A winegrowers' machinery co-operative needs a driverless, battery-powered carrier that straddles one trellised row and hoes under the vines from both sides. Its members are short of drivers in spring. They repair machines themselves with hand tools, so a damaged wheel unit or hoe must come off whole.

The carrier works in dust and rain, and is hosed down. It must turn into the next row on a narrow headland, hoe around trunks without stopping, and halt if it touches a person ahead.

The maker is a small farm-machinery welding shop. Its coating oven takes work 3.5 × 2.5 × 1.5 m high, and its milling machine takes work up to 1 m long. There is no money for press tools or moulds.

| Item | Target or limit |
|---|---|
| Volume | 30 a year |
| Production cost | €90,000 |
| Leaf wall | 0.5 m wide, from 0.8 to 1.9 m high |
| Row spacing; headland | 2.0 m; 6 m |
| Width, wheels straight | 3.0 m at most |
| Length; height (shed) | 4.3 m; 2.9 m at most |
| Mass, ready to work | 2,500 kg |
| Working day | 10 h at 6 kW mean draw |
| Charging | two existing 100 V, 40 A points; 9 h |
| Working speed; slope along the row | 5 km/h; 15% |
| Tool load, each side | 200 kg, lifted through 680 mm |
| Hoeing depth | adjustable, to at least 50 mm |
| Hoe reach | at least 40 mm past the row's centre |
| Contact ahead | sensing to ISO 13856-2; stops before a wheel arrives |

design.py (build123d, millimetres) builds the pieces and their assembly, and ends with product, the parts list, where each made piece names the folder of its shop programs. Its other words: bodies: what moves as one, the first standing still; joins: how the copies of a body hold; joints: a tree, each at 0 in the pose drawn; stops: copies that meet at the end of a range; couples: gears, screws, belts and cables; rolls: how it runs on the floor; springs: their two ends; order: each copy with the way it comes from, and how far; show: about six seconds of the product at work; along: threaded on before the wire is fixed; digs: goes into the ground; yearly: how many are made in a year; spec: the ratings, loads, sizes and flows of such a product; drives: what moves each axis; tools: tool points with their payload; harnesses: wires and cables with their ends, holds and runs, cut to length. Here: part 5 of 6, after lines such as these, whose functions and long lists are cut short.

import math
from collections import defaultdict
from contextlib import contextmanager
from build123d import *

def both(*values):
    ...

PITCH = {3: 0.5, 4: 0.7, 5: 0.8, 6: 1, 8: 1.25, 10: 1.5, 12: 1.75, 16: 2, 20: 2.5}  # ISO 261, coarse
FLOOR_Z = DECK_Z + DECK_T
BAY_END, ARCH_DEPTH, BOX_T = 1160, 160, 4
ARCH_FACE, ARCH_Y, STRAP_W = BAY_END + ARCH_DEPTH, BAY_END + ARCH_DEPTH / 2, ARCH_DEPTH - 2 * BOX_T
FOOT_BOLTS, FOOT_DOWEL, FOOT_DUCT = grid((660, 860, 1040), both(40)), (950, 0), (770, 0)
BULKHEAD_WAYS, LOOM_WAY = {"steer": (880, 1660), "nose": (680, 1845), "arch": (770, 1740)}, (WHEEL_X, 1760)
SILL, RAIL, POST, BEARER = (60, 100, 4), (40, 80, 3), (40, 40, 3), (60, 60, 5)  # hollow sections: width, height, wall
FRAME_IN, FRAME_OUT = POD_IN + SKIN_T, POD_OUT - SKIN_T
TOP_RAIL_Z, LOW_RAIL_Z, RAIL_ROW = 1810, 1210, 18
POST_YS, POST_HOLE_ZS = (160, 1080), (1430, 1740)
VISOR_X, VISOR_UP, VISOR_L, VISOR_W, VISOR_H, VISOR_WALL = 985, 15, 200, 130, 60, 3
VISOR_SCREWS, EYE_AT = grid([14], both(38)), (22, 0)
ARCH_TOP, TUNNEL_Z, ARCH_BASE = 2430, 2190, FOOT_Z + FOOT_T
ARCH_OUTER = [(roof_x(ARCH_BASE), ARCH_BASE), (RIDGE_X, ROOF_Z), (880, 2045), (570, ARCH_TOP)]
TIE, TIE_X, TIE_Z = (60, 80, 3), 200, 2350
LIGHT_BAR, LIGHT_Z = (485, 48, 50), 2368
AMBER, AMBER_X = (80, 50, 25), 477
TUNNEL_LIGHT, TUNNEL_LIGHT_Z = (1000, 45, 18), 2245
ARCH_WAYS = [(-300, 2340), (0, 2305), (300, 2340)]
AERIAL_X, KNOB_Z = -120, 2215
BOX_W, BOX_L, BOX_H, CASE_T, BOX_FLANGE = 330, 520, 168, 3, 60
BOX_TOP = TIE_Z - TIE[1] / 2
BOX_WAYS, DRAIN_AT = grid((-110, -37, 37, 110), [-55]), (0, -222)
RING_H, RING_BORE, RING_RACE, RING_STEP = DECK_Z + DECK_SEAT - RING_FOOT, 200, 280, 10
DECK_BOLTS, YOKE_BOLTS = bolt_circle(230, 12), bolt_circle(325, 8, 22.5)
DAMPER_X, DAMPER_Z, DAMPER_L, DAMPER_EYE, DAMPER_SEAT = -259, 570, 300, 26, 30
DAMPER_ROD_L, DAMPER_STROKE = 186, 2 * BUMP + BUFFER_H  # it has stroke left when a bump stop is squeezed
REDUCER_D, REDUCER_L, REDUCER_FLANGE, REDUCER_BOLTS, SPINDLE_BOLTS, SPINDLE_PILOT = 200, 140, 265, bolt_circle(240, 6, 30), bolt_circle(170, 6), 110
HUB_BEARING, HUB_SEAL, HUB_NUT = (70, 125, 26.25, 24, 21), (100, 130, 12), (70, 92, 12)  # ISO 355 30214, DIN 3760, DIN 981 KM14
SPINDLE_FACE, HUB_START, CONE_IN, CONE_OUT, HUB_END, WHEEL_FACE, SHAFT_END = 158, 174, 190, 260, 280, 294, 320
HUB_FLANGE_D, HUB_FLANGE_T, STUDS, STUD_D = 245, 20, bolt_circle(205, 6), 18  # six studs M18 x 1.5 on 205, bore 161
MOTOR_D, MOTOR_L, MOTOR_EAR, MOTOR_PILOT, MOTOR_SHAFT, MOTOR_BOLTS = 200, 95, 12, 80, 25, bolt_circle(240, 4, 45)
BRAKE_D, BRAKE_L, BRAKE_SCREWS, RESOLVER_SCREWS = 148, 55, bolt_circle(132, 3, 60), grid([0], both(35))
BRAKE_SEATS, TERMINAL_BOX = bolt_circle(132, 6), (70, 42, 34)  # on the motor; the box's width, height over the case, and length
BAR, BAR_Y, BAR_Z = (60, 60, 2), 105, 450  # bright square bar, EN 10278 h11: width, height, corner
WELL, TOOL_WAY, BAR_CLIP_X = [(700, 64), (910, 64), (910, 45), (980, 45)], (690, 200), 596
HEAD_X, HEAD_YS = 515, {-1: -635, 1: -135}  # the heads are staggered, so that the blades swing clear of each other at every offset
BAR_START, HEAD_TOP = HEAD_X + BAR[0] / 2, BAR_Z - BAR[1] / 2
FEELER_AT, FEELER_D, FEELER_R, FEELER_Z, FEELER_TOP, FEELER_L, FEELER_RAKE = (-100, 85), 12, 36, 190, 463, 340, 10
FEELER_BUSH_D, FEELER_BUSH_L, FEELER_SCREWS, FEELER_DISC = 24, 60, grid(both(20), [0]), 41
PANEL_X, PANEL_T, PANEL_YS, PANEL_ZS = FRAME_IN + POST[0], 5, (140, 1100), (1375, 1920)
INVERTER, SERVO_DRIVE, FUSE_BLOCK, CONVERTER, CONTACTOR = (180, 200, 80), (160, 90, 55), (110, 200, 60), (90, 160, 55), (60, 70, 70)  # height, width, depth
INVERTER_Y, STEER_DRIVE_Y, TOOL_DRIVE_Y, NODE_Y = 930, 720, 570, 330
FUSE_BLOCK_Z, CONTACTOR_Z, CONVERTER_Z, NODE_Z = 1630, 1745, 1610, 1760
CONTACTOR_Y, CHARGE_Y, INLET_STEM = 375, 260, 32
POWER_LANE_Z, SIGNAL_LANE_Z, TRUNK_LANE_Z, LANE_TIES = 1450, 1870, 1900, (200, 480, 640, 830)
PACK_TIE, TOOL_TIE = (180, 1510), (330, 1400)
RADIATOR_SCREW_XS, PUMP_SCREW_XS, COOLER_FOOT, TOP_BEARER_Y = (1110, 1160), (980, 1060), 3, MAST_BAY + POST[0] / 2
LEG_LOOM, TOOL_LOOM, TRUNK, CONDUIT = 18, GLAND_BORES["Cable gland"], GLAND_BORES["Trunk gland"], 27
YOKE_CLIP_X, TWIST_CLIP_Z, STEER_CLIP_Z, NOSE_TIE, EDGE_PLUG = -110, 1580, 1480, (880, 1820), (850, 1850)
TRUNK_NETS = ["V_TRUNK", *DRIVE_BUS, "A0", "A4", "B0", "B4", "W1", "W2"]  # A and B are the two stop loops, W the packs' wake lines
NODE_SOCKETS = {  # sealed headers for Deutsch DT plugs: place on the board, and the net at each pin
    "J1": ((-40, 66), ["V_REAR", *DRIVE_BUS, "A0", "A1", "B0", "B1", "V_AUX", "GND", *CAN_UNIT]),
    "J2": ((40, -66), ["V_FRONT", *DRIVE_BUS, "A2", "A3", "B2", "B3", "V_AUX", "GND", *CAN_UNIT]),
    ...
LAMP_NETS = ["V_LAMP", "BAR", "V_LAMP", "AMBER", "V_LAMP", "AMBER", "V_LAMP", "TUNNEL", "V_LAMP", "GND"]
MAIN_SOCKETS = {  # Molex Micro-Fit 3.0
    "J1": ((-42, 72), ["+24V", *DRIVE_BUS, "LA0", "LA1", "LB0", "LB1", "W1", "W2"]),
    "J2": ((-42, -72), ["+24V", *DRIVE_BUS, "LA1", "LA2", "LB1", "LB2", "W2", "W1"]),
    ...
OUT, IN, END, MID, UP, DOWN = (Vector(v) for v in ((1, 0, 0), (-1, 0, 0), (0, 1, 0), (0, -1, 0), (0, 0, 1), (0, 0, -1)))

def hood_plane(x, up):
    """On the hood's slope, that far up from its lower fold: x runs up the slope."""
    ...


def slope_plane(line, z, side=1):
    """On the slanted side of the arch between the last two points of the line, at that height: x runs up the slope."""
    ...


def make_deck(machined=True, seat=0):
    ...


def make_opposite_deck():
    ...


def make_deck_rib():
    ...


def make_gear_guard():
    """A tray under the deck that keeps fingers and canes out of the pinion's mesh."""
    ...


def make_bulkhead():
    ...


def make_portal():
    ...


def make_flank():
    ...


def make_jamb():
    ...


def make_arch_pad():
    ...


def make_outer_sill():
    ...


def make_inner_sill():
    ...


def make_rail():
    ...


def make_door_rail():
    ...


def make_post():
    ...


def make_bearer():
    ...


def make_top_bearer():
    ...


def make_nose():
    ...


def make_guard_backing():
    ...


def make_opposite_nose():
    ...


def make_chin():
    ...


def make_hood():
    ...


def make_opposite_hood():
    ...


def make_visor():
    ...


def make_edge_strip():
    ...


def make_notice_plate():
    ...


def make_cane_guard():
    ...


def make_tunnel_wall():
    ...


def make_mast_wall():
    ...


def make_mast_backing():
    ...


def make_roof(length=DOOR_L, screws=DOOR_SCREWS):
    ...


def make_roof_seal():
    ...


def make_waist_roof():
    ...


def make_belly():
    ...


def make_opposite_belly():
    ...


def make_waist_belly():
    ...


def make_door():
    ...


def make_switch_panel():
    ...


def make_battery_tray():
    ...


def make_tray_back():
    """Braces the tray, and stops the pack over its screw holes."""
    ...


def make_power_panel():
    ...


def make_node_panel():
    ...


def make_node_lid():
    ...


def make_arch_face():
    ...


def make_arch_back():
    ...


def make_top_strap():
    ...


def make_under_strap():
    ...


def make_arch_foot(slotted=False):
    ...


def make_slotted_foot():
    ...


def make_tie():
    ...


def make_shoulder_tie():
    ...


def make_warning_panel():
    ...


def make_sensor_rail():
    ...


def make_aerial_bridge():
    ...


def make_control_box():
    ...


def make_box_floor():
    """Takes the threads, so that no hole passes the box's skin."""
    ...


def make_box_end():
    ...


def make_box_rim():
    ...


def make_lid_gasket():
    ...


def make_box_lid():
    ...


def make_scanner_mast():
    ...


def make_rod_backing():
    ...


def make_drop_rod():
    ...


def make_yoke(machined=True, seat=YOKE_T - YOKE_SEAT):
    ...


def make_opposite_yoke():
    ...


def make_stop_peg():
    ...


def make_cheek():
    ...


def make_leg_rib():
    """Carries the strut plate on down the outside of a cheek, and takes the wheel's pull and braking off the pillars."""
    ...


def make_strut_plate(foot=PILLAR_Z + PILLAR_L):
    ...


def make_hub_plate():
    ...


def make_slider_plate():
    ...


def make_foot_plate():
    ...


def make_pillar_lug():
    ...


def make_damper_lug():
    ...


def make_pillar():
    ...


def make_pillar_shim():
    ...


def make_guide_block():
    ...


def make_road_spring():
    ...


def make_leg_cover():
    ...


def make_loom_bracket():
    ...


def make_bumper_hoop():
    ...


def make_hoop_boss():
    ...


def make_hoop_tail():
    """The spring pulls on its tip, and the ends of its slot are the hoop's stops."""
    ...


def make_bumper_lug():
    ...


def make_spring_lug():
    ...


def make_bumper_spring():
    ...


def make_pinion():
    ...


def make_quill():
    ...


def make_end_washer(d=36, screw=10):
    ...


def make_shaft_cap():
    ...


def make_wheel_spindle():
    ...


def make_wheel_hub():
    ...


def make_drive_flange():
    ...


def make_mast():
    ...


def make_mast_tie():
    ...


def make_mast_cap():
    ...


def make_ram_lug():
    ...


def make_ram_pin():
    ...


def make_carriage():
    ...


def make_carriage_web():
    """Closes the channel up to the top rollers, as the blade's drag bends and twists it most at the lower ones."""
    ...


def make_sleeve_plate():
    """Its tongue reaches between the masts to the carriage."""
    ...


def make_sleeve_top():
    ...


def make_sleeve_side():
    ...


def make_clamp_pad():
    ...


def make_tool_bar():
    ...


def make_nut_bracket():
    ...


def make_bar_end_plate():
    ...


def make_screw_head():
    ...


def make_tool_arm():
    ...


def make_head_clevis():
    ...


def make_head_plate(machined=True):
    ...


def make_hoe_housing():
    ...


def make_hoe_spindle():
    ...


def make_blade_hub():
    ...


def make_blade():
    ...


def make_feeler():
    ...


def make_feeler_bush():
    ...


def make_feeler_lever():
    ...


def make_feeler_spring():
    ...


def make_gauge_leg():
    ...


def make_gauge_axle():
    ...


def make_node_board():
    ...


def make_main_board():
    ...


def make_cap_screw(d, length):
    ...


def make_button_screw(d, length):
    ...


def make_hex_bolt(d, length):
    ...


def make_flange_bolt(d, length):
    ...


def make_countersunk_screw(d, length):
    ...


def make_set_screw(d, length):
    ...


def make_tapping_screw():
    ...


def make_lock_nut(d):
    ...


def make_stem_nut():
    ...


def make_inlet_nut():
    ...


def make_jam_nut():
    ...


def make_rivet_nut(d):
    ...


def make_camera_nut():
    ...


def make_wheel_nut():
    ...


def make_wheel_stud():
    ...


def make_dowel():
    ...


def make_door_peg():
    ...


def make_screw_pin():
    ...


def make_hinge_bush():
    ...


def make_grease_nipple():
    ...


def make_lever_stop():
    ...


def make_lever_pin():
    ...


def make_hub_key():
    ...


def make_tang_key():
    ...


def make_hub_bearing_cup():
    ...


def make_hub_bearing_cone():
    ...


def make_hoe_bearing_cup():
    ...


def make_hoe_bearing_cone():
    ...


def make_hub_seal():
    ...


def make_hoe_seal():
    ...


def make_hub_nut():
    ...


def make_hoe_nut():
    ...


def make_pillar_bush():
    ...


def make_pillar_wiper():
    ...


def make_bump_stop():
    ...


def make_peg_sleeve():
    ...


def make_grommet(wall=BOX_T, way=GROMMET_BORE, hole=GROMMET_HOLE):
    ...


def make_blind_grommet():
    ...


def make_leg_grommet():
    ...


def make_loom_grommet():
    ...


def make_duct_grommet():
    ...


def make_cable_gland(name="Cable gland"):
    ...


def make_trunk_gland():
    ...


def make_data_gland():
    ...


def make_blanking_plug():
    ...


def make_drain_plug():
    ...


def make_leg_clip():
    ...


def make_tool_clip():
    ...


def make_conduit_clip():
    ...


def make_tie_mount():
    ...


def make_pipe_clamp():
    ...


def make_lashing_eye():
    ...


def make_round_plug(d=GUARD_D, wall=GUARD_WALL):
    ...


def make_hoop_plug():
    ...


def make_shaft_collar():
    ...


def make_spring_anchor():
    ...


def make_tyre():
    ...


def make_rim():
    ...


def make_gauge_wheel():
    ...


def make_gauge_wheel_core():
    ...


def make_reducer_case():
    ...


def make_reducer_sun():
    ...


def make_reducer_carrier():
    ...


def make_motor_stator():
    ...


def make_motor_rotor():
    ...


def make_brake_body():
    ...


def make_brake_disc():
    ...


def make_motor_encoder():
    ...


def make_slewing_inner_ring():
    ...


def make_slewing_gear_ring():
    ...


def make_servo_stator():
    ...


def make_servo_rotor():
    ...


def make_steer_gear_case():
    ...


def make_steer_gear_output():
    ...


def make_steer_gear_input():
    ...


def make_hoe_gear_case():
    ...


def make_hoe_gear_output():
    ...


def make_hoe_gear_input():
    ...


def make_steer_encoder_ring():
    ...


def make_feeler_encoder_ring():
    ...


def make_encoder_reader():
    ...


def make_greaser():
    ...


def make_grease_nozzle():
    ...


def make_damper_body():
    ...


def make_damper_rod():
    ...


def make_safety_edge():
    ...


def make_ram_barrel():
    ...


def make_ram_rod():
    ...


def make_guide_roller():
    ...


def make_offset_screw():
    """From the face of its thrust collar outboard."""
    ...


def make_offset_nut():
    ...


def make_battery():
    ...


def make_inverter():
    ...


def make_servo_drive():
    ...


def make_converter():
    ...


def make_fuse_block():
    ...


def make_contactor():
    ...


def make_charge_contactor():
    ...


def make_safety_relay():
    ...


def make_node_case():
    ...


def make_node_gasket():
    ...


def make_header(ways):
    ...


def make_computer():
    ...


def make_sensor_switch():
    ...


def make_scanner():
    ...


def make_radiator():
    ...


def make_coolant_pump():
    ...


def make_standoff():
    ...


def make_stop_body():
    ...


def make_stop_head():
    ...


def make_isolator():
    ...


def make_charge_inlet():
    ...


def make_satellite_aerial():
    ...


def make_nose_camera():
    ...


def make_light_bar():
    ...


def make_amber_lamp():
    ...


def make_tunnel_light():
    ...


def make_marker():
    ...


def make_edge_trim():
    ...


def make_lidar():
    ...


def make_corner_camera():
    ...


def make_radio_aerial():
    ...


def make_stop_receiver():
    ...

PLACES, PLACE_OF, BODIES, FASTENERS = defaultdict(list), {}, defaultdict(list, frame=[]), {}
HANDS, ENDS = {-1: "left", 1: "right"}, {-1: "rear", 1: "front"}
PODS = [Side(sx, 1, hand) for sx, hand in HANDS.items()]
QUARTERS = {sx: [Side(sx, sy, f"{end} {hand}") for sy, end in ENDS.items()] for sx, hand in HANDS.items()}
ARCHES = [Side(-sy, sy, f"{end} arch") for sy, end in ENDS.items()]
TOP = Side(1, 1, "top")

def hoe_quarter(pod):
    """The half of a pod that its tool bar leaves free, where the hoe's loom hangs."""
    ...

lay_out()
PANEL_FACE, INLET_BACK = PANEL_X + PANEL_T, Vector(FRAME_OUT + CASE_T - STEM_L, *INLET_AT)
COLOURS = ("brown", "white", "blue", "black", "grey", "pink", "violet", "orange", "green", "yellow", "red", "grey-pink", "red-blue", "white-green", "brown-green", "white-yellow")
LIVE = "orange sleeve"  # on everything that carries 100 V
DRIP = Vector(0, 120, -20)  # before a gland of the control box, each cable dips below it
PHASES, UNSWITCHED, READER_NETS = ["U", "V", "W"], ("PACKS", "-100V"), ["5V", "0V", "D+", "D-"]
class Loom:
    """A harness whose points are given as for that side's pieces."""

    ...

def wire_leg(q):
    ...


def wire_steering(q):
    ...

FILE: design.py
def wire_tools(pod):
    q, after, round_the_pack = hoe_quarter(pod), QUARTERS[pod.sx][1].kit["Battery"], [(850, 530, 1660), (780, 475, 1620)]
    head_y, loom = HEAD_YS[pod.sx], Loom(q, "hoe loom", after)
    loom.plug("drive", q.kit["tool drive"], "motor", fitted_in_place=True)  # after the cables have passed the gland
    loom.plug("input", q.kit["tool drive"], "sensor", fitted_in_place=True)
    loom.plug("servo", pod.kit["Hoe servo"], "motor")
    loom.hold("fork", (725, 475, 1540), UP)
    tie, = loom.lane(TOOL_TIE[1], TOOL_TIE[:1], TOOL_LOOM)
    loom.holds.update(gland={"by": q.kit["Cable gland"], "at": q.point(*TOOL_WAY, FLOOR_Z - 6), "along": UP}, bar=pod.kit["bar clip"])
    loom.run("drive", *round_the_pack, "fork", (700, 440, 1425), tie, (690, 215, 1320), "gland")
    loom.run("input", (805, 530, 1615), "fork")
    loom.run("gland", (700, 200, 450), (645, 70, 250), "bar", cover="spiral")  # hangs in a loop that takes the lift and the offset
    loom.side = pod
    loom.end("reader", pod.kit["Encoder reader"], "lead", (HEAD_X + FEELER_AT[0], head_y + FEELER_AT[1] - FEELER_DISC / 2 - 19, HEAD_TOP + 10), UP)
    if pod.sx > 0:
        loom.run("bar", (555, 50, 650), "servo")
        loom.run("bar", (500, -10, 570), "reader")
    else:
        loom.run("bar", (550, -180, 650), "servo")
        loom.run("bar", (550, -140, 550), loom.mount("arm", pod.kit["Tool arm"], (HEAD_X, head_y + 250, BAR_Z + BAR[1] / 2), UP, END, 4), (450, head_y + 85, 525), "reader")
    loom.servo_cable("drive", "servo")
    loom.reader_cable("input", "reader")
    q, = (other for other in QUARTERS[pod.sx] if other is not q)
    loom = Loom(q, "lift cable", after)
    loom.plug("drive", q.kit["tool drive"], "motor")
    loom.plug("ram", pod.kit["Ram barrel"], "motor")
    loom.run("drive", *round_the_pack, (725, 470, 1520), (700, 440, 1425), *loom.lane(TOOL_TIE[1], TOOL_TIE[:1], 9), (740, 210, 1400), (950, 110, 1420), "ram")
    loom.servo_cable("drive", "ram")


def wire_power(pod):
    rear, front = QUARTERS[pod.sx]
    block, after = front.kit["Fuse block"], front.kit["Battery"]
    lid, middle, under = PANEL_FACE + FUSE_BLOCK[2], PANEL_FACE + FUSE_BLOCK[2] / 2, FUSE_BLOCK_Z - FUSE_BLOCK[0] / 2
    for q in (rear, front):
        loom = Loom(q, "pack leads", after)
        loom.plug("pack", q.kit["Battery"], "power")
        if q is front:
            loom.end("block", block, "screw", (lid, NODE_Y - 20, FUSE_BLOCK_Z + 35), OUT, END, pitch=14)
            loom.run("pack", (900, NODE_Y - 10, 1675), "block", cover=LIVE)
        else:
            loom.end("block", block, "screw", (middle, 70 - NODE_Y, under), DOWN, OUT, pitch=14)
            loom.run("pack", (910, 320, 1660), (820, 285, 1560), (700, 265, 1520), *loom.lane(PACK_TIE[1], (PACK_TIE[0], -PACK_TIE[0]), 22), "block", cover=LIVE)
        loom.pair("pack", "block", "35 mm2", 76, nets=UNSWITCHED)
        loom = Loom(q, "power loom", after)
        loom.end("block", block, "screw", (middle, q.sy * (NODE_Y + 28) + 38, under), DOWN, END, pitch=11)
        ties = loom.lane(POWER_LANE_Z, LANE_TIES[1:] if q is front else (-LANE_TIES[0], *LANE_TIES), 23)
        loom.run("block", *ties, cover=LIVE)
        loads = [("Inverter", ties[-1], "35 mm2", 53), ("steer drive", ties[-2], "AWG14", 10), ("tool drive", ties[-3], "AWG14", 10), *[("Converter", ties[1], "AWG14", 4.5)] * (q is rear)]
        for k, (unit, tie, size, amps) in enumerate(loads):
            loom.plug(unit, q.kit[unit], "supply")
            loom.run(tie, unit, cover=LIVE)
            loom.pair("block", unit, size, amps, 2 * k + 1, *[UNSWITCHED] * (unit == "Converter"))
    for what, unit, y, drop, rise, size, amps, nets in (("contactor link", "Contactor", CONTACTOR_Y - 10, 20, 20, "95 mm2", 146, ("PACKS", "+100V")),
                                                        ("charging link", "Charge contactor", CHARGE_Y, 0, -15, "16 mm2", 40, UNSWITCHED)):
        loom, zs = Loom(pod, what, after), (FUSE_BLOCK_Z - drop, CONTACTOR_Z + rise)
        loom.end("block", block, "screw", (lid, y, zs[0]), OUT, END, pitch=18)
        loom.end("contactor", front.kit[unit], "screw", (PANEL_FACE + CONTACTOR[2], y, zs[1]), OUT, END, pitch=18)
        loom.run("block", (lid + 0.7 * (zs[1] - zs[0]), y, sum(zs) / 2), "contactor", cover=LIVE)
        loom.pair("block", "contactor", size, amps, nets=nets)
    loom = Loom(pod, "charging leads", after)
    loom.end("inlet", pod.kit["Charge inlet"], "lead", INLET_BACK + UP * 5, IN, END)
    loom.end("contactor", front.kit["Charge contactor"], "screw", (PANEL_FACE + CONTACTOR[2], CHARGE_Y, CONTACTOR_Z + 18), OUT, END, pitch=18)
    loom.run("inlet", (1040, 190, 1470), (900, 245, 1720), "contactor", cover=LIVE)
    loom.pair("inlet", "contactor", "16 mm2", 40, nets=("CHARGER+", "CHARGER-"))
    loom = Loom(pod, "earth lead", after)
    loom.end("block", block, "screw", (middle, NODE_Y - FUSE_BLOCK[1] / 2, FUSE_BLOCK_Z), MID)
    loom.end("frame", front.kit["panel"], "ring M6", (PANEL_FACE, POST_YS[0], POST_HOLE_ZS[1]), DOWN, OUT)
    loom.run("block", "frame")
    loom.wires.append(["PE", "block.1", "frame.1", "2.5 mm2 green-yellow"])
    loom = Loom(rear, "24 V feed", after)
    loom.plug("converter", rear.kit["Converter"], "output")
    loom.run("converter", (800, NODE_Y + 30, 1660), loom.node("node", "J5"), "node")
    loom.pair("converter", "node", "AWG14", 12.7, nets=NODE_SOCKETS["J5"][1])


def wire_signals(q):
    rear, front = QUARTERS[q.sx]
    loom, ref, slope = Loom(q, "signal loom", front.kit["Battery"]), "J2" if q is front else "J1", hood_plane(VISOR_X, VISOR_UP)
    nets = NODE_SOCKETS[ref][1]
    loom.plug("stop", q.kit["Stop body"])
    loom.end("camera", q.kit["Nose camera"], "M8 4", slope.offset(-12).from_local_coords(EYE_AT), -slope.z_dir, OUT)
    ties = loom.lane(SIGNAL_LANE_Z, (-LANE_TIES[0], *LANE_TIES) if q is front else LANE_TIES[1:], 17 if q is front else 14)
    loom.hold("nose", (NOSE_TIE[0], ARCH_FACE - BOX_T - 6.5, NOSE_TIE[1]), OUT, q.kit["Portal"])
    x, z = BULKHEAD_WAYS["nose"]
    loom.run("node", loom.node("node", ref), *ties, (x, BAY_END - 60, z), (x, BAY_END + 10, z), (750, 1290, 1825), "nose", cover="braid")
    loom.run("nose", (990, 1295, 1740), (1050, 1360, 1530), "stop")
    loom.run("nose", (965, 1290, 1750), (975, 1380, 1560), "camera")
    for before, unit, tie, amps in zip(("node", "tool drive", "steer drive"), ("tool drive", "steer drive", "Inverter"), ties[-3:], (2.8, 2.3, 1.8)):
        loom.plug(unit, q.kit[unit], "data")
        loom.run(tie, unit)
        loom.cable("6x0.5 twisted pair cable", 6, before, unit, nets[:6], [amps, amps])
    loom.cable("6x0.34 cable", 5.4, "node", "stop", nets[6:12], first=7)
    loom.cable("4x0.34 twisted pair cable", 4.8, "node", "camera", nets[12:16], first=13)
    if q is front:
        nets, loom.ends["edge"] = NODE_SOCKETS["J7"][1], q.kit["edge plug"]
        loom.run("guards", loom.node("guards", "J7", 150), ties[0])
        loom.run(ties[-1], (690, 1000, 1880), (750, 1125, 1865), "edge")
        loom.cable("4x0.34 cable", 4.8, "guards", "edge", nets[:4])
        for first, unit, tie in ((5, "Contactor", ties[2]), (7, "Charge contactor", ties[1])):
            loom.plug(unit, q.kit[unit], "coil")
            loom.run(tie, unit)
            loom.cable("2x0.5 cable", 4.2, "guards", unit, nets[first - 1:first + 1], [0.2, 0.2], first)

def wire_waist(pod):
    rear, front = QUARTERS[pod.sx]
    loom, nets = Loom(rear, "waist loom", front.kit["Battery"]), NODE_SOCKETS["J3"][1]
    loom.plug("stop", pod.kit["Stop body"])
    loom.plug("isolator", pod.kit["Isolator"])
    loom.plug("float", pod.kit["Ram barrel"], "float")
    loom.end("fan", pod.kit["Radiator"], "lead", (1100, 92, 1665), END)
    loom.end("pump", pod.kit["Coolant pump"], "lead", (sum(PUMP_SCREW_XS) / 2 + 29, -TOP_BEARER_Y, 1760), OUT)
    loom.mount("bearer", rear.kit["Top bearer"], (930, TOP_BEARER_Y + POST[0] / 2, TOP_RAIL_Z), END, OUT, 14)
    loom.hold("fork", (1070, 130, 1560), UP)
    loom.run("node", loom.node("node", "J3"), "bearer", cover="braid")
    loom.run("bearer", (1050, 150, 1730), "fork", (1090, 40, 1460), "stop")
    loom.run("fork", (1075, 60, 1370), "isolator")
    loom.run("bearer", (1080, 160, 1720), "fan")
    loom.run("bearer", (1050, 125, 1770), (1068, 0, 1765), "pump")
    loom.run("bearer", (1080, 135, 1850), (1150, 60, 1855), "float")
    loom.cable("6x0.34 cable", 5.4, "node", "stop", nets[:6])
    loom.cable("4x0.34 cable", 4.8, "node", "isolator", nets[6:10], first=7)
    for first, key, amps in ((11, "fan", 1.3), (13, "pump", 0.9), (15, "float", 0.5)):
        loom.cable("2x0.5 cable", 4.2, "node", key, nets[first - 1:first + 1], [amps, amps], first)
    loom, nets = Loom(rear, "pack data", front.kit["Battery"]), NODE_SOCKETS["J4"][1]
    for q in (rear, front):
        loom.plug(ENDS[q.sy], q.kit["Battery"], "data")
        loom.mount(f"{ENDS[q.sy]} post", q.kit["posts"][0], (PANEL_X, -q.sy * POST_YS[0], 1300), OUT, UP if q is rear else END, 12)
    loom.plug("monitor", front.kit["Fuse block"], "data")
    loom.end("pilot", pod.kit["Charge inlet"], "lead", rear.way(pod.way(INLET_BACK + DOWN * 9)), IN, END)
    loom.run("node", loom.node("node", "J4"), (840, 250, 1690), (760, 170, 1500), "rear post", (660, 90, 1215), (658, -60, 1280), "front post", cover="braid")
    loom.run("rear post", (720, 170, 1220), (900, 170, 1330), "rear")
    loom.run("front post", (720, -225, 1310), (900, -175, 1360), "front")
    loom.run("front post", (725, -235, 1340), (830, -260, 1520), "monitor")
    loom.run("front post", (720, -215, 1285), (1050, -110, 1340), "pilot")
    for k, key in enumerate(("rear", "front", "monitor", "pilot")):
        loom.cable("4x0.34 twisted pair cable", 4.8, "node", key, nets[4 * k:4 * k + 4], first=4 * k + 1)


def up_the_arch():
    """From a pod's bay through the end box and the arch's foot into its shoulder."""
    x, z = BULKHEAD_WAYS["arch"]
    return [(720, 980, 1830), (x, BAY_END - 40, z), (x, BAY_END + 15, z), (FOOT_DUCT[0], ARCH_Y, 1830), (FOOT_DUCT[0] - 10, ARCH_Y, 1950), (590, ARCH_Y + 20, 2150)]


def wire_trunks():
    for (rear, front), ref in zip(QUARTERS.values(), ("J1", "J2")):
        loom, beside = Loom(rear, "trunk", "@top control box"), TIE_X + TIE[0] / 2
        loom.board("main", TOP.kit["Main board"], ref, fitted_in_place=True)
        for key, y in (("far", 900), ("near", 600)):
            loom.mount(key, TOP.kit["ties"][rear.sx > 0], (beside, y, TIE_Z - 15), OUT, END, TRUNK)
        (x, z), way = ARCH_WAYS[-1], Vector(BOX_WAYS[-1][0], BOX_L / 2, BOX_TOP + BOX_WAYS[-1][1])
        loom.run("node", loom.node("node", "J6"), *loom.lane(TRUNK_LANE_Z, LANE_TIES[1::2], TRUNK), *up_the_arch(), (x + 50, ARCH_Y + 10, z - 20), (x, BAY_END, z), "far", "near",
                 (beside - 15, 490, 2275), way + DRIP, loom.gland(ARCHES[0].kit["glands"][-(rear.sx > 0)], way), "main")
        nets = [a if a == b else f"{a}>{b}" for a, b in zip(TRUNK_NETS, MAIN_SOCKETS[ref][1])]
        loom.cable("12x0.75 twisted pair cable", TRUNK, "node", "main", nets, [4, 4])
    left, right = (front for _, front in QUARTERS.values())
    loom = Loom(TOP, "100 V link", "@top control box")
    for q in (left, right):
        loom.end(q.name, q.kit["Fuse block"], "screw", q.point(PANEL_FACE + FUSE_BLOCK[2], NODE_Y + 80, FUSE_BLOCK_Z + 25), q.way(OUT), END, pitch=10)
        for y in LANE_TIES[2:]:
            loom.hold(f"{q.name} {y}", q.point(PANEL_FACE + 9, y, TRUNK_LANE_Z), END, q.kit["panel"])
    out, back = ([q.name, q.point(780, 420, 1740), q.point(700, 520, 1890), *[f"{q.name} {y}" for y in LANE_TIES[2:]], *map(q.point, up_the_arch()), q.point(350, ARCH_Y, TUNNEL_Z + 20)] for q in (left, right))
    loom.run(*out, *reversed(back), cover=LIVE)
    loom.pair(left.name, right.name, "16 mm2", 40, nets=UNSWITCHED)


def wire_arch(arch):
    kit, after = arch.kit, "@top control box"
    way, inside = Vector(BOX_WAYS[2][0], BOX_L / 2, BOX_TOP + BOX_WAYS[2][1]), TIE_X - TIE[0] / 2
    loom, ref, shoulder = Loom(arch, "lamp loom", after), "J4" if arch.sy > 0 else "J3", slope_plane(ARCH_OUTER, KNOB_Z)
    loom.board("main", TOP.kit["Main board"], ref, fitted_in_place=True)
    loom.mount("tie", TOP.kit["ties"][arch.sx > 0], (inside, 780, TIE_Z - 15), IN, END, TRUNK)
    loom.hold("fork", (0, BAY_END + 30, ARCH_WAYS[1][1]), END)
    loom.ends["splice"] = {"by": "splice", "at": arch.point(inside - 20, 840, TIE_Z - 20), "along": END}  # sealed in adhesive-lined shrink sleeve
    loom.plug("switch", kit["Sensor switch"], "supply")
    loom.run("main", loom.gland(kit["glands"][2], way), way + DRIP, "tie", "splice")
    loom.run("splice", (0, BAY_END - 50, ARCH_WAYS[1][1]), "fork", cover="braid")
    loom.run("splice", "switch")
    loom.cable("16x0.5 cable", TRUNK, "main", "splice", MAIN_SOCKETS[ref][1], [amps for amps in (0.8, 0.2, 0.2, 0.3, 0.1, 0.1, 0.1, 1.6) for _ in "+-"])
    loom.cable("2x0.5 cable", 4.2, "splice", "switch", MAIN_SOCKETS[ref][1][14:], [1.6, 1.6], 15)
    lamps = [("bar", kit["Light bar"], (0, ARCH_FACE, LIGHT_Z), MID, 0.8), *[(f"amber {k}", lamp, (x, ARCH_FACE, LIGHT_Z), MID, 0.2) for k, (lamp, x) in enumerate(zip(kit["ambers"], both(AMBER_X)), 1)],
             ("tunnel", kit["Tunnel light"], (0, BAY_END, TUNNEL_LIGHT_Z), END, 0.3)]
    for k, (key, lamp, at, out, amps) in enumerate(lamps):
        loom.end(key, lamp, "M8 3", at, out, keyed="labelled, and led out of its own hole")
        loom.run("fork", (at[0] / 2, ARCH_Y, (at[2] + ARCH_WAYS[1][1]) / 2), key)
        loom.cable("2x0.5 cable", 4.2, "splice", key, LAMP_NETS[2 * k:2 * k + 2], [amps, amps], 2 * k + 1)
    loom.end("receiver", kit["Stop receiver"], "M8 6", shoulder.origin + END * ARCH_Y, -shoulder.z_dir)
    loom.run("fork", (100, ARCH_Y - 20, 2280), (400, ARCH_Y - 25, 2245), (620, ARCH_Y - 15, 2180), "receiver")
    loom.cable("6x0.34 cable", 5.4, "splice", "receiver", MAIN_SOCKETS[ref][1][8:14], first=9)
    sensors = [(0, kit["lidars"][0], -1, 1030), (1, kit["cameras"][0], -1, 985), (2, kit["Radio aerial"], 0, 0), (4, kit["Satellite aerial"], 0, 0), (5, kit["cameras"][1], 1, 965), (6, kit["lidars"][1], 1, 1000)]
    for port, sensor, side, y in sensors:
        loom, socket = Loom(arch, f"sensor cable {port + 1}", after), None if sensor.startswith("Satellite") else "data"
        loom.plug("switch", kit["Sensor switch"], port)
        loom.plug("sensor", sensor, socket)
        if side:
            loom.mount("tie", TOP.kit["ties"][arch.sx * side > 0], (side * TIE_X, y, TIE_Z + TIE[1] / 2), UP, OUT, 6)
        loom.run("switch", *loom.holds, *[(10, 900, 2340), (0, 720, 2250)] * (socket is None), "sensor")
        loom.ethernet("switch", "sensor")
    loom, way = Loom(arch, "uplink", after), Vector(-way.X, way.Y, way.Z)
    loom.plug("switch", kit["Sensor switch"], 3)
    loom.plug("computer", TOP.kit["Computer"], ENDS[arch.sy], fitted_in_place=True)
    loom.mount("tie", TOP.kit["ties"][arch.sx < 0], (-inside, 780, TIE_Z - 15), OUT, END, 6)
    loom.run("switch", "tie", way + DRIP, loom.gland(kit["glands"][1], way), (way.X, 170, BOX_TOP - 22), "computer")
    loom.ethernet("switch", "computer")


def wire_computer():
    arch, after = ARCHES[0], "@top control box"
    loom = Loom(TOP, "computer lead", after)
    loom.board("main", TOP.kit["Main board"], "J5")
    loom.plug("computer", TOP.kit["Computer"], "board")
    loom.run("main", (72, -30, BOX_TOP - 20), "computer")
    loom.cable("6x0.5 twisted pair cable", 6, "main", "computer", MAIN_SOCKETS["J5"][1], [0.5] * 4)
    loom = Loom(TOP, "relay leads", after)
    loom.board("main", TOP.kit["Main board"], "J6")
    loom.plug("relay", TOP.kit["Safety relay"], "board")
    loom.run("main", (12, -50, BOX_TOP - 45), "relay")
    loom.wires += [[net, f"main.{k}", f"relay.{k}", f"AWG20 {colour}", 0.8] for k, (net, colour) in enumerate(zip(MAIN_SOCKETS["J6"][1], COLOURS), 1)]
    loom = Loom(arch, "scanner cable", TOP.kit["Conduit clip"])
    loom.plug("switch", arch.kit["Sensor switch"], 7)
    loom.plug("scanner", TOP.kit["Scanner"], "data")
    loom.holds.update(zip(("arch", "upper", "lower"), TOP.kit["conduit clips"]))
    loom.run("switch", (115, 1030, 2330), (230, 1110, 2190), (370, 1230, 2165), "arch")
    loom.run("arch", (540, 1180, 1940), (560, 1040, 1830), "upper", "lower", cover="conduit 20")
    loom.run("lower", (500, 1010, 1200), (380, 940, 1130), "scanner")
    loom.ethernet("switch", "scanner")


def pipe_coolant(pod):
    """Radiator -> pump -> front inverter -> rear inverter -> radiator."""
    rear, front = QUARTERS[pod.sx]
    pump_x, lid, port_y, beside = sum(PUMP_SCREW_XS) / 2, PANEL_FACE + INVERTER[2], INVERTER_Y - 88, FRAME_OUT - RAIL[0]
    hoses = [((pod.kit["Radiator"], (1150, 100, 1580), END), [(1095, 190, 1570), (1030, 135, 1610)], (pod.kit["Coolant pump"], (pump_x, TOP_BEARER_Y, 1680), DOWN)),
             ((pod.kit["Coolant pump"], (pump_x, TOP_BEARER_Y + 29, 1710), END), [(450, -18), (1080, 790, 1650)], (front.kit["Inverter"], (lid, port_y, 1605), OUT)),
             ((front.kit["Inverter"], (lid, port_y, 1755), OUT), [(1080, 800, 1810), (550, 18), (300, 18), (1178, 115, 1840), (1178, -115, 1840), (-300, 18), (-550, 18), (1080, -800, 1810)], (rear.kit["Inverter"], (lid, -port_y, 1755), OUT)),
             ((rear.kit["Inverter"], (lid, -port_y, 1605), OUT), [(1080, -790, 1650), (-450, -18)], (pod.kit["Radiator"], (1150, -100, 1740), MID))]
    for number, (start, way, end) in enumerate(hoses, 1):
        loom = Loom(pod, f"coolant hose {number}", front.kit["Battery"])
        for key, (copy, at, out) in (("from", start), ("to", end)):
            loom.end(key, copy, "fitting", at, out)
        for y, up in [p for p in way if len(p) == 2]:  # ties on the outer top rail
            loom.mount(f"tie {y}", pod.kit["rails"][1], (beside, y, TOP_RAIL_Z + up), IN, END, 12)
        loom.run("from", *[f"tie {p[0]}" if len(p) == 2 else p for p in way], "to")
        loom.cables.append({"kind": "PU hose 12x8", "d": 12, "from": "from", "to": "to"})


def wire_up():
    for pod in PODS:
        for q in QUARTERS[pod.sx]:
            wire_leg(q)
            wire_steering(q)
            wire_signals(q)
        wire_tools(pod)
        wire_power(pod)
        wire_waist(pod)
        pipe_coolant(pod)
    wire_trunks()
    for arch in ARCHES:
        wire_arch(arch)
    wire_computer()


FREE_LENGTHS = {  # between the ends and holds of each harness, run by run
    "leg loom": [220, 295, 345, 775, 670, 240, 205, 245],
    "front left leg loom": [220, 295, 345, 775, 670, 240, 205, 245, 290, 205, 445, 232, 232, 145],
    "front right leg loom": [220, 295, 345, 775, 670, 240, 205, 245, 290, 205, 445, 232, 232, 145],
    "steering loom": [205, 555, 380, 225, 295, 190],
    "grease line": [145],
    "signal loom": [250, 162, 192, 645, 510, 470, 135, 125, 135],
    "front left signal loom": [295, 402, 282, 162, 192, 645, 510, 470, 135, 125, 135, 355, 395, 195, 105],
    "rear right signal loom": [300, 162, 192, 645, 510, 470, 135, 125, 135],
    "front right signal loom": [240, 402, 282, 162, 192, 645, 510, 470, 135, 125, 135, 310, 395, 195, 105],
    "hoe loom": [305, 265, 490, 210, 1190, 610, 410, 315],
    "rear right hoe loom": [305, 265, 490, 210, 1135, 315, 395],
    "lift cable": [560, 585],
    "pack leads": [500, 362, 118],
    "front left pack leads": [330],
    "front right pack leads": [330],
    "power loom": [200, 402, 282, 162, 192, 135, 160, 165, 175],
    "front left power loom": [175, 162, 192, 135, 160, 165],
    "front right power loom": [175, 162, 192, 135, 160, 165],
    "contactor link": [290],
    "charging link": [185],
    "charging leads": [720],
    "earth lead": [145],
    "24 V feed": [220],
    "rear right 24 V feed": [305],
    "waist loom": [265, 340, 230, 335, 290, 405, 365],
    "rear right waist loom": [285, 340, 230, 335, 290, 405, 365],
    "pack data": [690, 405, 480, 430, 495, 625],
    "rear right pack data": [645, 405, 480, 430, 495, 625],
    "coolant hose 1": [300],
    "coolant hose 2": [380, 795],
    "coolant hose 3": [670, 252, 620, 252, 670],
    "coolant hose 4": [795, 370],
    "trunk": [325, 352, 1640, 302, 430, 160],
    "rear right trunk": [265, 352, 1640, 302, 430, 160],
    "100 V link": [475, 192, 3135, 192, 475],
    "lamp loom": [150, 575, 61, 410, 260, 180, 585, 585, 190, 770],
    "front arch lamp loom": [390, 575, 61, 410, 260, 180, 585, 585, 190, 770],
    "sensor cable 1": [135, 375],
    "sensor cable 2": [190, 455],
    "sensor cable 3": [285],
    "sensor cable 5": [510],
    "sensor cable 6": [225, 465],
    "sensor cable 7": [180, 390],
    "uplink": [360, 575, 330],
    "front arch uplink": [360, 575, 175],
    "computer lead": [210],
    "relay leads": [150],
    "scanner cable": [600, 525, 222, 630],
}
wire_up()


def copies(name, shape):
    return [place * shape for place in PLACES[name]]


if __name__ == "__main__":
    assembly = Compound(children=[
        *copies("Inner sill", make_inner_sill()),  # Inner sill
        *copies("Bearer", make_bearer()),  # Bearer
        *copies("Outer sill", make_outer_sill()),  # Outer sill
        *copies("Deck", make_deck()),  # Deck
        *copies("Bulkhead", make_bulkhead()),  # Bulkhead
        *copies("Jamb", make_jamb()),  # Jamb
        *copies("Flank", make_flank()),  # Flank
        *copies("Portal", make_portal()),  # Portal
        *copies("Arch pad", make_arch_pad()),  # Arch pad
        *copies("Nose", make_nose()),  # Nose
        *copies("Guard backing", make_guard_backing()),  # Guard backing
        *copies("Stop peg", make_stop_peg()),  # Stop peg
        *copies("Gear guard", make_gear_guard()),  # Gear guard
        *copies("Chin", make_chin()),  # Chin
        *copies("Deck rib", make_deck_rib()),  # Deck rib
        *copies("Opposite deck", make_opposite_deck()),  # Opposite deck
        *copies("Opposite nose", make_opposite_nose()),  # Opposite nose
        *copies("Post", make_post()),  # Post
        *copies("Rail", make_rail()),  # Rail
        *copies("Battery tray", make_battery_tray()),  # Battery tray
        *copies("Tray back", make_tray_back()),  # Tray back
        *copies("Door rail", make_door_rail()),  # Door rail
        *copies("Top bearer", make_top_bearer()),  # Top bearer
        *copies("Mast cap", make_mast_cap()),  # Mast cap
        *copies("Ram lug", make_ram_lug()),  # Ram lug
        *copies("Mast", make_mast()),  # Mast
        *copies("Mast tie", make_mast_tie()),  # Mast tie
        *copies("Dowel", make_dowel()),  # Dowel
        *copies("Grommet", make_grommet()),  # Grommet
        *copies("Loom grommet", make_loom_grommet()),  # Loom grommet
        *copies("Leg clip", make_leg_clip()),  # Leg clip
        *copies("Rivet nut M6", make_rivet_nut(6)),  # Rivet nut M6
        *copies("Button screw M6x16", make_button_screw(6, 16)),  # Button screw M6x16
        *copies("Tool clip", make_tool_clip()),  # Tool clip
        *copies("Mast backing", make_mast_backing()),  # Mast backing
        *copies("Arch back", make_arch_back()),  # Arch back
        *copies("Top strap", make_top_strap()),  # Top strap
        *copies("Under strap", make_under_strap()),  # Under strap
        *copies("Arch face", make_arch_face()),  # Arch face
        *copies("Arch foot", make_arch_foot()),  # Arch foot
        *copies("Tie", make_tie()),  # Tie
        *copies("Shoulder tie", make_shoulder_tie()),  # Shoulder tie
        *copies("Slotted foot", make_slotted_foot()),  # Slotted foot
        *copies("Flange bolt M16x40", make_flange_bolt(16, 40)),  # Flange bolt M16x40
        *copies("Duct grommet", make_duct_grommet()),  # Duct grommet
        *copies("Yoke", make_yoke()),  # Yoke
        *copies("Hub plate", make_hub_plate()),  # Hub plate
        *copies("Cheek", make_cheek()),  # Cheek
        *copies("Peg sleeve", make_peg_sleeve()),  # Peg sleeve
        *copies("Quill", make_quill()),  # Quill
        *copies("Cap screw M6x20", make_cap_screw(6, 20)),  # Cap screw M6x20
        *copies("Steer encoder ring", make_steer_encoder_ring()),  # Steer encoder ring
        *copies("Slewing gear ring", make_slewing_gear_ring()),  # Slewing gear ring
        *copies("Slewing inner ring", make_slewing_inner_ring()),  # Slewing inner ring
        *copies("Cap screw M12x35", make_cap_screw(12, 35)),  # Cap screw M12x35
        *copies("Button screw M6x10", make_button_screw(6, 10)),  # Button screw M6x10
        *copies("Lashing eye", make_lashing_eye()),  # Lashing eye
        *copies("Cap screw M8x16", make_cap_screw(8, 16)),  # Cap screw M8x16
        *copies("Reducer case", make_reducer_case()),  # Reducer case
        *copies("Reducer sun", make_reducer_sun()),  # Reducer sun
        *copies("Reducer carrier", make_reducer_carrier()),  # Reducer carrier
        *copies("Cap screw M12x30", make_cap_screw(12, 30)),  # Cap screw M12x30
        *copies("Wheel spindle", make_wheel_spindle()),  # Wheel spindle
        *copies("Wheel hub", make_wheel_hub()),  # Wheel hub
        *copies("Wheel stud", make_wheel_stud()),  # Wheel stud
        *copies("Hub bearing cup", make_hub_bearing_cup()),  # Hub bearing cup
        *copies("Hub bearing cone", make_hub_bearing_cone()),  # Hub bearing cone
        *copies("Hub seal", make_hub_seal()),  # Hub seal
        *copies("Hub nut", make_hub_nut()),  # Hub nut
        *copies("Drive flange", make_drive_flange()),  # Drive flange
        *copies("Shaft cap", make_shaft_cap()),  # Shaft cap
        *copies("Hex bolt M12x25", make_hex_bolt(12, 25)),  # Hex bolt M12x25
        *copies("Motor stator", make_motor_stator()),  # Motor stator
        *copies("Motor rotor", make_motor_rotor()),  # Motor rotor
        *copies("Cap screw M8x22", make_cap_screw(8, 22)),  # Cap screw M8x22
        *copies("Brake body", make_brake_body()),  # Brake body
        *copies("Brake disc", make_brake_disc()),  # Brake disc
        *copies("Loom bracket", make_loom_bracket()),  # Loom bracket
        *copies("Lock nut M6", make_lock_nut(6)),  # Lock nut M6
        *copies("Cap screw M6x65", make_cap_screw(6, 65)),  # Cap screw M6x65
        *copies("Motor encoder", make_motor_encoder()),  # Motor encoder
        *copies("Cap screw M4x10", make_cap_screw(4, 10)),  # Cap screw M4x10
        *copies("Grease nozzle", make_grease_nozzle()),  # Grease nozzle
        *copies("Greaser", make_greaser()),  # Greaser
        *copies("Encoder reader", make_encoder_reader()),  # Encoder reader
        *copies("Cap screw M3x16", make_cap_screw(3, 16)),  # Cap screw M3x16
        *copies("Steer gear case", make_steer_gear_case()),  # Steer gear case
        *copies("Steer gear output", make_steer_gear_output()),  # Steer gear output
        *copies("Steer gear input", make_steer_gear_input()),  # Steer gear input
        *copies("Pinion", make_pinion()),  # Pinion
        *copies("End washer", make_end_washer()),  # End washer
        *copies("Hex bolt M10x20", make_hex_bolt(10, 20)),  # Hex bolt M10x20
        *copies("Servo stator", make_servo_stator()),  # Servo stator
        *copies("Servo rotor", make_servo_rotor()),  # Servo rotor
        *copies("Cap screw M5x20", make_cap_screw(5, 20)),  # Cap screw M5x20
        *copies("Cap screw M10x25", make_cap_screw(10, 25)),  # Cap screw M10x25
        *copies("Opposite yoke", make_opposite_yoke()),  # Opposite yoke
        *copies("Strut plate", make_strut_plate()),  # Strut plate
        *copies("Damper lug", make_damper_lug()),  # Damper lug
        *copies("Foot plate", make_foot_plate()),  # Foot plate
        *copies("Pillar lug", make_pillar_lug()),  # Pillar lug
        *copies("Leg rib", make_leg_rib()),  # Leg rib
        *copies("Bumper lug", make_bumper_lug()),  # Bumper lug
        *copies("Spring lug", make_spring_lug()),  # Spring lug
        *copies("Hoop boss", make_hoop_boss()),  # Hoop boss
        *copies("Hoop tail", make_hoop_tail()),  # Hoop tail
        *copies("Bumper hoop", make_bumper_hoop()),  # Bumper hoop
        *copies("Hinge bush", make_hinge_bush()),  # Hinge bush
        *copies("Hoop plug", make_hoop_plug()),  # Hoop plug
        *copies("Safety edge", make_safety_edge()),  # Safety edge
        *copies("Shank bolt M12x160", make_hex_bolt(12, 160)),  # Shank bolt M12x160
        *copies("Lock nut M12", make_lock_nut(12)),  # Lock nut M12
        *copies("Bumper spring", make_bumper_spring()),  # Bumper spring
        *copies("Leg grommet", make_leg_grommet()),  # Leg grommet
        *copies("Slider plate", make_slider_plate()),  # Slider plate
        *copies("Guide block", make_guide_block()),  # Guide block
        *copies("Pillar bush", make_pillar_bush()),  # Pillar bush
        *copies("Pillar wiper", make_pillar_wiper()),  # Pillar wiper
        *copies("Cap screw M10x30", make_cap_screw(10, 30)),  # Cap screw M10x30
        *copies("Pillar", make_pillar()),  # Pillar
        *copies("Bump stop", make_bump_stop()),  # Bump stop
        *copies("Pillar shim", make_pillar_shim()),  # Pillar shim
        *copies("Hex bolt M20x45", make_hex_bolt(20, 45)),  # Hex bolt M20x45
        *copies("Damper body", make_damper_body()),  # Damper body
        *copies("Road spring", make_road_spring()),  # Road spring
        *copies("Damper rod", make_damper_rod()),  # Damper rod
        *copies("Hex bolt M16x65", make_hex_bolt(16, 65)),  # Hex bolt M16x65
        *copies("Lock nut M16", make_lock_nut(16)),  # Lock nut M16
        *copies("Ram barrel", make_ram_barrel()),  # Ram barrel
        *copies("Ram rod", make_ram_rod()),  # Ram rod
        *copies("Ram pin", make_ram_pin()),  # Ram pin
        *copies("Waist belly", make_waist_belly()),  # Waist belly
        *copies("Belly", make_belly()),  # Belly
        *copies("Blanking plug", make_blanking_plug()),  # Blanking plug
        *copies("Stem nut", make_stem_nut()),  # Stem nut
        *copies("Opposite belly", make_opposite_belly()),  # Opposite belly
        *copies("Cable gland", make_cable_gland()),  # Cable gland
        *copies("Sleeve top", make_sleeve_top()),  # Sleeve top
        *copies("Sleeve side", make_sleeve_side()),  # Sleeve side
        *copies("Clamp pad", make_clamp_pad()),  # Clamp pad
        *copies("Sleeve plate", make_sleeve_plate()),  # Sleeve plate
        *copies("Nut bracket", make_nut_bracket()),  # Nut bracket
        *copies("Carriage", make_carriage()),  # Carriage
        *copies("Carriage web", make_carriage_web()),  # Carriage web
        *copies("Guide roller", make_guide_roller()),  # Guide roller
        *copies("Lock nut M20", make_lock_nut(20)),  # Lock nut M20
        *copies("Jam nut", make_jam_nut()),  # Jam nut
        *copies("Offset nut", make_offset_nut()),  # Offset nut
        *copies("Offset screw", make_offset_screw()),  # Offset screw
        *copies("Tool bar", make_tool_bar()),  # Tool bar
        *copies("Tool arm", make_tool_arm()),  # Tool arm
        *copies("Head plate", make_head_plate()),  # Head plate
        *copies("Head clevis", make_head_clevis()),  # Head clevis
        *copies("Hoe housing", make_hoe_housing()),  # Hoe housing
        *copies("Grease nipple", make_grease_nipple()),  # Grease nipple
        *copies("Hoe spindle", make_hoe_spindle()),  # Hoe spindle
        *copies("Hoe bearing cone", make_hoe_bearing_cone()),  # Hoe bearing cone
        *copies("Hoe bearing cup", make_hoe_bearing_cup()),  # Hoe bearing cup
        *copies("Hoe nut", make_hoe_nut()),  # Hoe nut
        *copies("Hoe seal", make_hoe_seal()),  # Hoe seal
        *copies("Tang key", make_tang_key()),  # Tang key
        *copies("Hub key", make_hub_key()),  # Hub key
        *copies("Blade hub", make_blade_hub()),  # Blade hub
        *copies("Hoe gear case", make_hoe_gear_case()),  # Hoe gear case
        *copies("Hoe gear output", make_hoe_gear_output()),  # Hoe gear output
        *copies("Hoe gear input", make_hoe_gear_input()),  # Hoe gear input
        *copies("Cap screw M10x50", make_cap_screw(10, 50)),  # Cap screw M10x50
        *copies("Blade", make_blade()),  # Blade
        *copies("Countersunk screw M10x25", make_countersunk_screw(10, 25)),  # Countersunk screw M10x25
        *copies("Shank bolt M16x100", make_hex_bolt(16, 100)),  # Shank bolt M16x100
        *copies("Shank bolt M6x90", make_hex_bolt(6, 90)),  # Shank bolt M6x90
        *copies("Feeler bush", make_feeler_bush()),  # Feeler bush
        *copies("Cap screw M5x16", make_cap_screw(5, 16)),  # Cap screw M5x16
        *copies("Lever stop", make_lever_stop()),  # Lever stop
        *copies("Spring anchor", make_spring_anchor()),  # Spring anchor
        *copies("Feeler", make_feeler()),  # Feeler
        *copies("Shaft collar", make_shaft_collar()),  # Shaft collar
        *copies("Set screw M5x8", make_set_screw(5, 8)),  # Set screw M5x8
        *copies("Feeler encoder ring", make_feeler_encoder_ring()),  # Feeler encoder ring
        *copies("Feeler lever", make_feeler_lever()),  # Feeler lever
        *copies("Lever pin", make_lever_pin()),  # Lever pin
        *copies("Feeler spring", make_feeler_spring()),  # Feeler spring
        *copies("Cap screw M10x16", make_cap_screw(10, 16)),  # Cap screw M10x16
        *copies("Bar end plate", make_bar_end_plate()),  # Bar end plate
        *copies("Screw head", make_screw_head()),  # Screw head
        *copies("Screw pin", make_screw_pin()),  # Screw pin
        *copies("Coolant pump", make_coolant_pump()),  # Coolant pump
        *copies("Radiator", make_radiator()),  # Radiator
        *copies("Node panel", make_node_panel()),  # Node panel
        *copies("Inverter", make_inverter()),  # Inverter
        *copies("Cap screw M5x10", make_cap_screw(5, 10)),  # Cap screw M5x10
        *copies("Servo drive", make_servo_drive()),  # Servo drive
        *copies("Power panel", make_power_panel()),  # Power panel
        *copies("Fuse block", make_fuse_block()),  # Fuse block
        *copies("Contactor", make_contactor()),  # Contactor
        *copies("Charge contactor", make_charge_contactor()),  # Charge contactor
        *copies("Converter", make_converter()),  # Converter
        *copies("Node case", make_node_case()),  # Node case
        *copies("Node board", make_node_board()),  # Node board
        *copies("Header 18-way", make_header(18)),  # Header 18-way
        *copies("Header 2-way", make_header(2)),  # Header 2-way
        *copies("Header 12-way", make_header(12)),  # Header 12-way
        *copies("Cap screw M3x6", make_cap_screw(3, 6)),  # Cap screw M3x6
        *copies("Node gasket", make_node_gasket()),  # Node gasket
        *copies("Node lid", make_node_lid()),  # Node lid
        *copies("Cap screw M4x12", make_cap_screw(4, 12)),  # Cap screw M4x12
        *copies("Switch panel", make_switch_panel()),  # Switch panel
        *copies("Stop body", make_stop_body()),  # Stop body
        *copies("Stop head", make_stop_head()),  # Stop head
        *copies("Isolator", make_isolator()),  # Isolator
        *copies("Charge inlet", make_charge_inlet()),  # Charge inlet
        *copies("Inlet nut", make_inlet_nut()),  # Inlet nut
        *copies("Battery", make_battery()),  # Battery
        *copies("Rivet nut M10", make_rivet_nut(10)),  # Rivet nut M10
        *copies("Gauge leg", make_gauge_leg()),  # Gauge leg
        *copies("Hex bolt M12x30", make_hex_bolt(12, 30)),  # Hex bolt M12x30
        *copies("Gauge axle", make_gauge_axle()),  # Gauge axle
        *copies("Gauge wheel core", make_gauge_wheel_core()),  # Gauge wheel core
        *copies("Gauge wheel", make_gauge_wheel()),  # Gauge wheel
        *copies("Hex bolt M12x100", make_hex_bolt(12, 100)),  # Hex bolt M12x100
        *copies("Sensor switch", make_sensor_switch()),  # Sensor switch
        *copies("Rivet nut M5", make_rivet_nut(5)),  # Rivet nut M5
        *copies("Sensor rail", make_sensor_rail()),  # Sensor rail
        *copies("Rivet nut M8", make_rivet_nut(8)),  # Rivet nut M8
        *copies("Cap screw M8x20", make_cap_screw(8, 20)),  # Cap screw M8x20
        *copies("Radio aerial", make_radio_aerial()),  # Radio aerial
        *copies("Lidar", make_lidar()),  # Lidar
        *copies("Corner camera", make_corner_camera()),  # Corner camera
        *copies("Aerial bridge", make_aerial_bridge()),  # Aerial bridge
        *copies("Satellite aerial", make_satellite_aerial()),  # Satellite aerial
        *copies("Blind grommet", make_blind_grommet()),  # Blind grommet
        *copies("Control box", make_control_box()),  # Control box
        *copies("Box end", make_box_end()),  # Box end
        *copies("Box floor", make_box_floor()),  # Box floor
        *copies("Drain plug", make_drain_plug()),  # Drain plug
        *copies("Camera nut", make_camera_nut()),  # Camera nut
        *copies("Trunk gland", make_trunk_gland()),  # Trunk gland
        *copies("Data gland", make_data_gland()),  # Data gland
        *copies("Box rim", make_box_rim()),  # Box rim
        *copies("Standoff", make_standoff()),  # Standoff
        *copies("Main board", make_main_board()),  # Main board
        *copies("Safety relay", make_safety_relay()),  # Safety relay
        *copies("Computer", make_computer()),  # Computer
        *copies("Light bar", make_light_bar()),  # Light bar
        *copies("Button screw M5x16", make_button_screw(5, 16)),  # Button screw M5x16
        *copies("Amber lamp", make_amber_lamp()),  # Amber lamp
        *copies("Tunnel light", make_tunnel_light()),  # Tunnel light
        *copies("Stop receiver", make_stop_receiver()),  # Stop receiver
        *copies("Tunnel wall", make_tunnel_wall()),  # Tunnel wall
        *copies("Mast wall", make_mast_wall()),  # Mast wall
        *copies("Scanner mast", make_scanner_mast()),  # Scanner mast
        *copies("Rod backing", make_rod_backing()),  # Rod backing
        *copies("Button screw M8x16", make_button_screw(8, 16)),  # Button screw M8x16
        *copies("Scanner", make_scanner()),  # Scanner
        *copies("Pipe clamp", make_pipe_clamp()),  # Pipe clamp
        *copies("Drop rod", make_drop_rod()),  # Drop rod
        *copies("Round plug", make_round_plug()),  # Round plug
        *copies("Cap screw M6x70", make_cap_screw(6, 70)),  # Cap screw M6x70
        *copies("Conduit clip", make_conduit_clip()),  # Conduit clip
        *copies("Edge trim", make_edge_trim()),  # Edge trim
        *copies("Marker", make_marker()),  # Marker
        *copies("Edge strip", make_edge_strip()),  # Edge strip
        *copies("Button screw M8x20", make_button_screw(8, 20)),  # Button screw M8x20
        *copies("Warning panel", make_warning_panel()),  # Warning panel
        *copies("Hood", make_hood()),  # Hood
        *copies("Nose camera", make_nose_camera()),  # Nose camera
        *copies("Visor", make_visor()),  # Visor
        *copies("Tapping screw", make_tapping_screw()),  # Tapping screw
        *copies("Notice plate", make_notice_plate()),  # Notice plate
        *copies("Opposite hood", make_opposite_hood()),  # Opposite hood
        *copies("Waist roof", make_waist_roof()),  # Waist roof
        *copies("Roof", make_roof()),  # Roof
        *copies("Roof seal", make_roof_seal()),  # Roof seal
        *copies("Door peg", make_door_peg()),  # Door peg
        *copies("Door", make_door()),  # Door
        *copies("Leg cover", make_leg_cover()),  # Leg cover
        *copies("Cane guard", make_cane_guard()),  # Cane guard
        *copies("Rim", make_rim()),  # Rim
        *copies("Tyre", make_tyre()),  # Tyre
        *copies("Wheel nut", make_wheel_nut()),  # Wheel nut
        *copies("Lid gasket", make_lid_gasket()),  # Lid gasket
        *copies("Box lid", make_box_lid()),  # Box lid
        *copies("Button screw M5x10", make_button_screw(5, 10)),  # Button screw M5x10
        *copies("Tie mount", make_tie_mount()),  # Tie mount
    ])

SLATE, LIGHT_GREY, BLACK, GREEN, WHITE, ZINC = "#3b4554 paint", "#8e9198 paint", "#1b1c20 paint", "#4f9a7c paint", "white paint", "zinc steel"
S235, S355, SHEET_ALLOY, BAR_ALLOY = "mild steel S235", "structural steel S355", "aluminium 5052-H32", "aluminium 6061-T6"


def made(material, finish, *names):
    return {name: {"folder": name.lower().replace(" ", "_"), "material": material, "finish": finish} for name in names}


def bought(what, material, finish, grams, *threads, **more):
    return {"bought": what, "material": material, "finish": finish, "grams": grams, **({"threads": sum(threads, [])} if threads else {}), **more}


def tapped(d, points, z0, z1, pitch=None, male=False):
    return [{"male": male, "d": d, "pitch": pitch or PITCH[d], "from": [*p, z0], "to": [*p, z1]} for p in points]


def stud(d, z0, z1, pitch=None):
    return tapped(d, AXIS, z0, z1, pitch, True)


AXIS = [(0, 0)]
WHEEL = "farm wheel, lugged tyre 320/65 R16 on rim W10x16, 6 x 205"
REDUCER = "planetary wheel reducer 80:1, 1900 N m, splined shaft"
MOTOR = "brushless traction motor 100 V, 4 kW at 3100 rpm, 12 kW peak, with terminal box"
BRAKE = "spring-applied brake 23 N m, 24 V, 40 W, bore 25, enclosed, with release screws"
SLEWING_RING = "sealed slewing ring bearing 200 x 366 x 57, with centring spigots, 120 teeth of module 3"
SERVO = "servo motor 100 V, 1 kW, 3.2 N m, 3000 rpm, with brake and encoder"
STEER_GEAR, HOE_GEAR = "planetary gearbox 100:1, 300 N m", "planetary gearbox 100:1, 400 N m, hollow output 35 with two keyways"
DAMPER = f"coil-over damper, {DAMPER_L} between eyes, stroke {DAMPER_STROKE}"
LEAD_SCREW = "lead screw Tr20x4 x 420, nitrided, with thrust collar and flanged bronze nut"
GAUGE_WHEEL = "depth wheel 250 x 60 on two sealed ball bearings 6205-2RS, with dust caps"
RAM = "electro-hydraulic cylinder 100 V, 1 kW, 8 kN, stroke 680, with holding valve, float valve and position sensor"
BIG_TAPER, SMALL_TAPER = "taper roller bearing 30214, 70 x 125 x 26.25", "taper roller bearing 32008, 40 x 68 x 19"
STOP_BUTTON = "lit emergency stop button 22 mm, twist release, 2 NC, M12 socket"

PIECES = {
    **made(S355, SLATE, "Deck", "Opposite deck", "Bulkhead", "Portal", "Jamb", "Arch pad", "Inner sill", "Outer sill", "Rail", "Door rail", "Post", "Bearer", "Top bearer", "Mast backing", "Mast", "Mast tie", "Mast cap", "Ram lug",
           "Arch face", "Arch back", "Arch foot", "Slotted foot", "Tie", "Shoulder tie", "Edge strip", "Deck rib", "Guard backing", "Carriage", "Carriage web", "Sleeve plate", "Sleeve top", "Sleeve side", "Clamp pad", "Nut bracket"),
    **made(S235, SLATE, "Flank", "Nose", "Opposite nose", "Chin", "Top strap", "Under strap", "Battery tray", "Tray back", "Gear guard"),
    **made(SHEET_ALLOY, SLATE, "Roof", "Waist roof", "Belly", "Opposite belly", "Waist belly", "Door", "Switch panel", "Tunnel wall", "Mast wall", "Aerial bridge"),
    **made(SHEET_ALLOY, LIGHT_GREY, "Hood", "Opposite hood"),
    **made(SHEET_ALLOY, WHITE, "Warning panel", "Notice plate"),
    **made(SHEET_ALLOY, BLACK, "Control box", "Box end", "Box rim", "Box lid", "Leg cover"),
    **made(SHEET_ALLOY, "aluminium", "Power panel", "Node panel", "Node lid", "Box floor"),
    **made("aluminium 6063-T6", SLATE, "Sensor rail"),
    **made(S235, "#303036 paint", "Scanner mast", "Rod backing"),
    **made(S235, ZINC, "Cane guard", "Drop rod", "End washer", "Shaft cap", "Feeler lever", "Loom bracket"),
    **made(S355, BLACK, "Yoke", "Opposite yoke", "Stop peg", "Cheek", "Hub plate", "Strut plate", "Slider plate", "Foot plate", "Pillar lug", "Damper lug", "Tool bar", "Tool arm", "Head plate", "Bumper hoop",
           "Leg rib", "Hoop boss", "Hoop tail", "Bumper lug", "Spring lug", "Head clevis", "Bar end plate"),
    **made("steel C45", "phosphated steel", "Screw head"),
    **made(S355, GREEN, "Hoe housing", "Blade hub", "Gauge leg"),
    **made("alloy steel 42CrMo4", "phosphated steel", "Wheel spindle", "Hoe spindle"),
    **made("steel C45", BLACK, "Wheel hub", "Drive flange"),
    **made("steel C45", "chrome", "Pillar"),
    **made("steel C45", ZINC, "Ram pin", "Gauge axle"),
    **made("case-hardening steel 16MnCr5", "blackened steel", "Pinion"),
    **made(BAR_ALLOY, "aluminium", "Quill", "Guide block"),
    **made("wear steel 450 HB", GREEN, "Blade"),
    **made("stainless steel 304", "stainless steel", "Pillar shim"),
    **made("phosphor bronze", "bronze", "Feeler bush"),
    **made("spring steel", "blue paint", "Road spring"),
    **made("spring steel", ZINC, "Feeler", "Feeler spring", "Bumper spring"),
    **made("ASA", "black plastic", "Visor"),
    **made("FR4", "green", "Main board", "Node board"),
    "Tyre": bought(WHEEL, "rubber", "#3a3836 rubber", 30000),
    "Rim": bought(WHEEL, "steel", "dark grey paint", 17000),
    "Reducer case": bought(REDUCER, "cast iron", BLACK, 15000, tapped(12, REDUCER_BOLTS, 0, 20), tapped(12, SPINDLE_BOLTS, REDUCER_L, REDUCER_L - 22)),
    "Reducer sun": bought(REDUCER, "steel", "ground steel", 500),
    "Reducer carrier": bought(REDUCER, "steel", "ground steel", 10000, tapped(12, AXIS, SHAFT_END, SHAFT_END - 28)),
    "Motor stator": bought(MOTOR, "aluminium", "aluminium", 9500, tapped(6, BRAKE_SEATS, MOTOR_L, MOTOR_L - 14)),
    "Motor rotor": bought(MOTOR, "steel", "ground steel", 4500),
    "Brake body": bought(BRAKE, "steel", ZINC, 3800, tapped(4, RESOLVER_SCREWS, BRAKE_L, BRAKE_L - 10)),
    "Brake disc": bought(BRAKE, "steel", "blackened steel", 415),
    "Motor encoder": bought("magnetic sine-cosine motor encoder, 5 V, IP67", "aluminium", BLACK, 80),
    "Hub bearing cup": bought(BIG_TAPER, "bearing steel 100Cr6", "ground steel", 412),
    "Hub bearing cone": bought(BIG_TAPER, "bearing steel 100Cr6", "ground steel", 838),
    "Hub seal": bought("rotary shaft seal 100 x 130 x 12, cassette type, nbr", "rubber", "black rubber", 140),
    "Hub nut": bought("self-locking slotted nut KM14, M70x2", "steel", "steel", 240, tapped(HUB_NUT[0], AXIS, 0, HUB_NUT[2], 2)),
    "Wheel stud": bought("knurled wheel stud M18x1.5 x 65, class 10.9", "steel", ZINC, 160, stud(STUD_D, 25, 65, 1.5)),
    "Wheel nut": bought("wheel nut M18x1.5", "steel", ZINC, 55, tapped(STUD_D, AXIS, 0, 18, 1.5)),
    "Slewing inner ring": bought(SLEWING_RING, "steel", "steel", 10000, tapped(12, DECK_BOLTS, RING_H, RING_H - 28)),
    "Slewing gear ring": bought(SLEWING_RING, "steel", "steel", 13000, tapped(12, YOKE_BOLTS, 0, 26)),
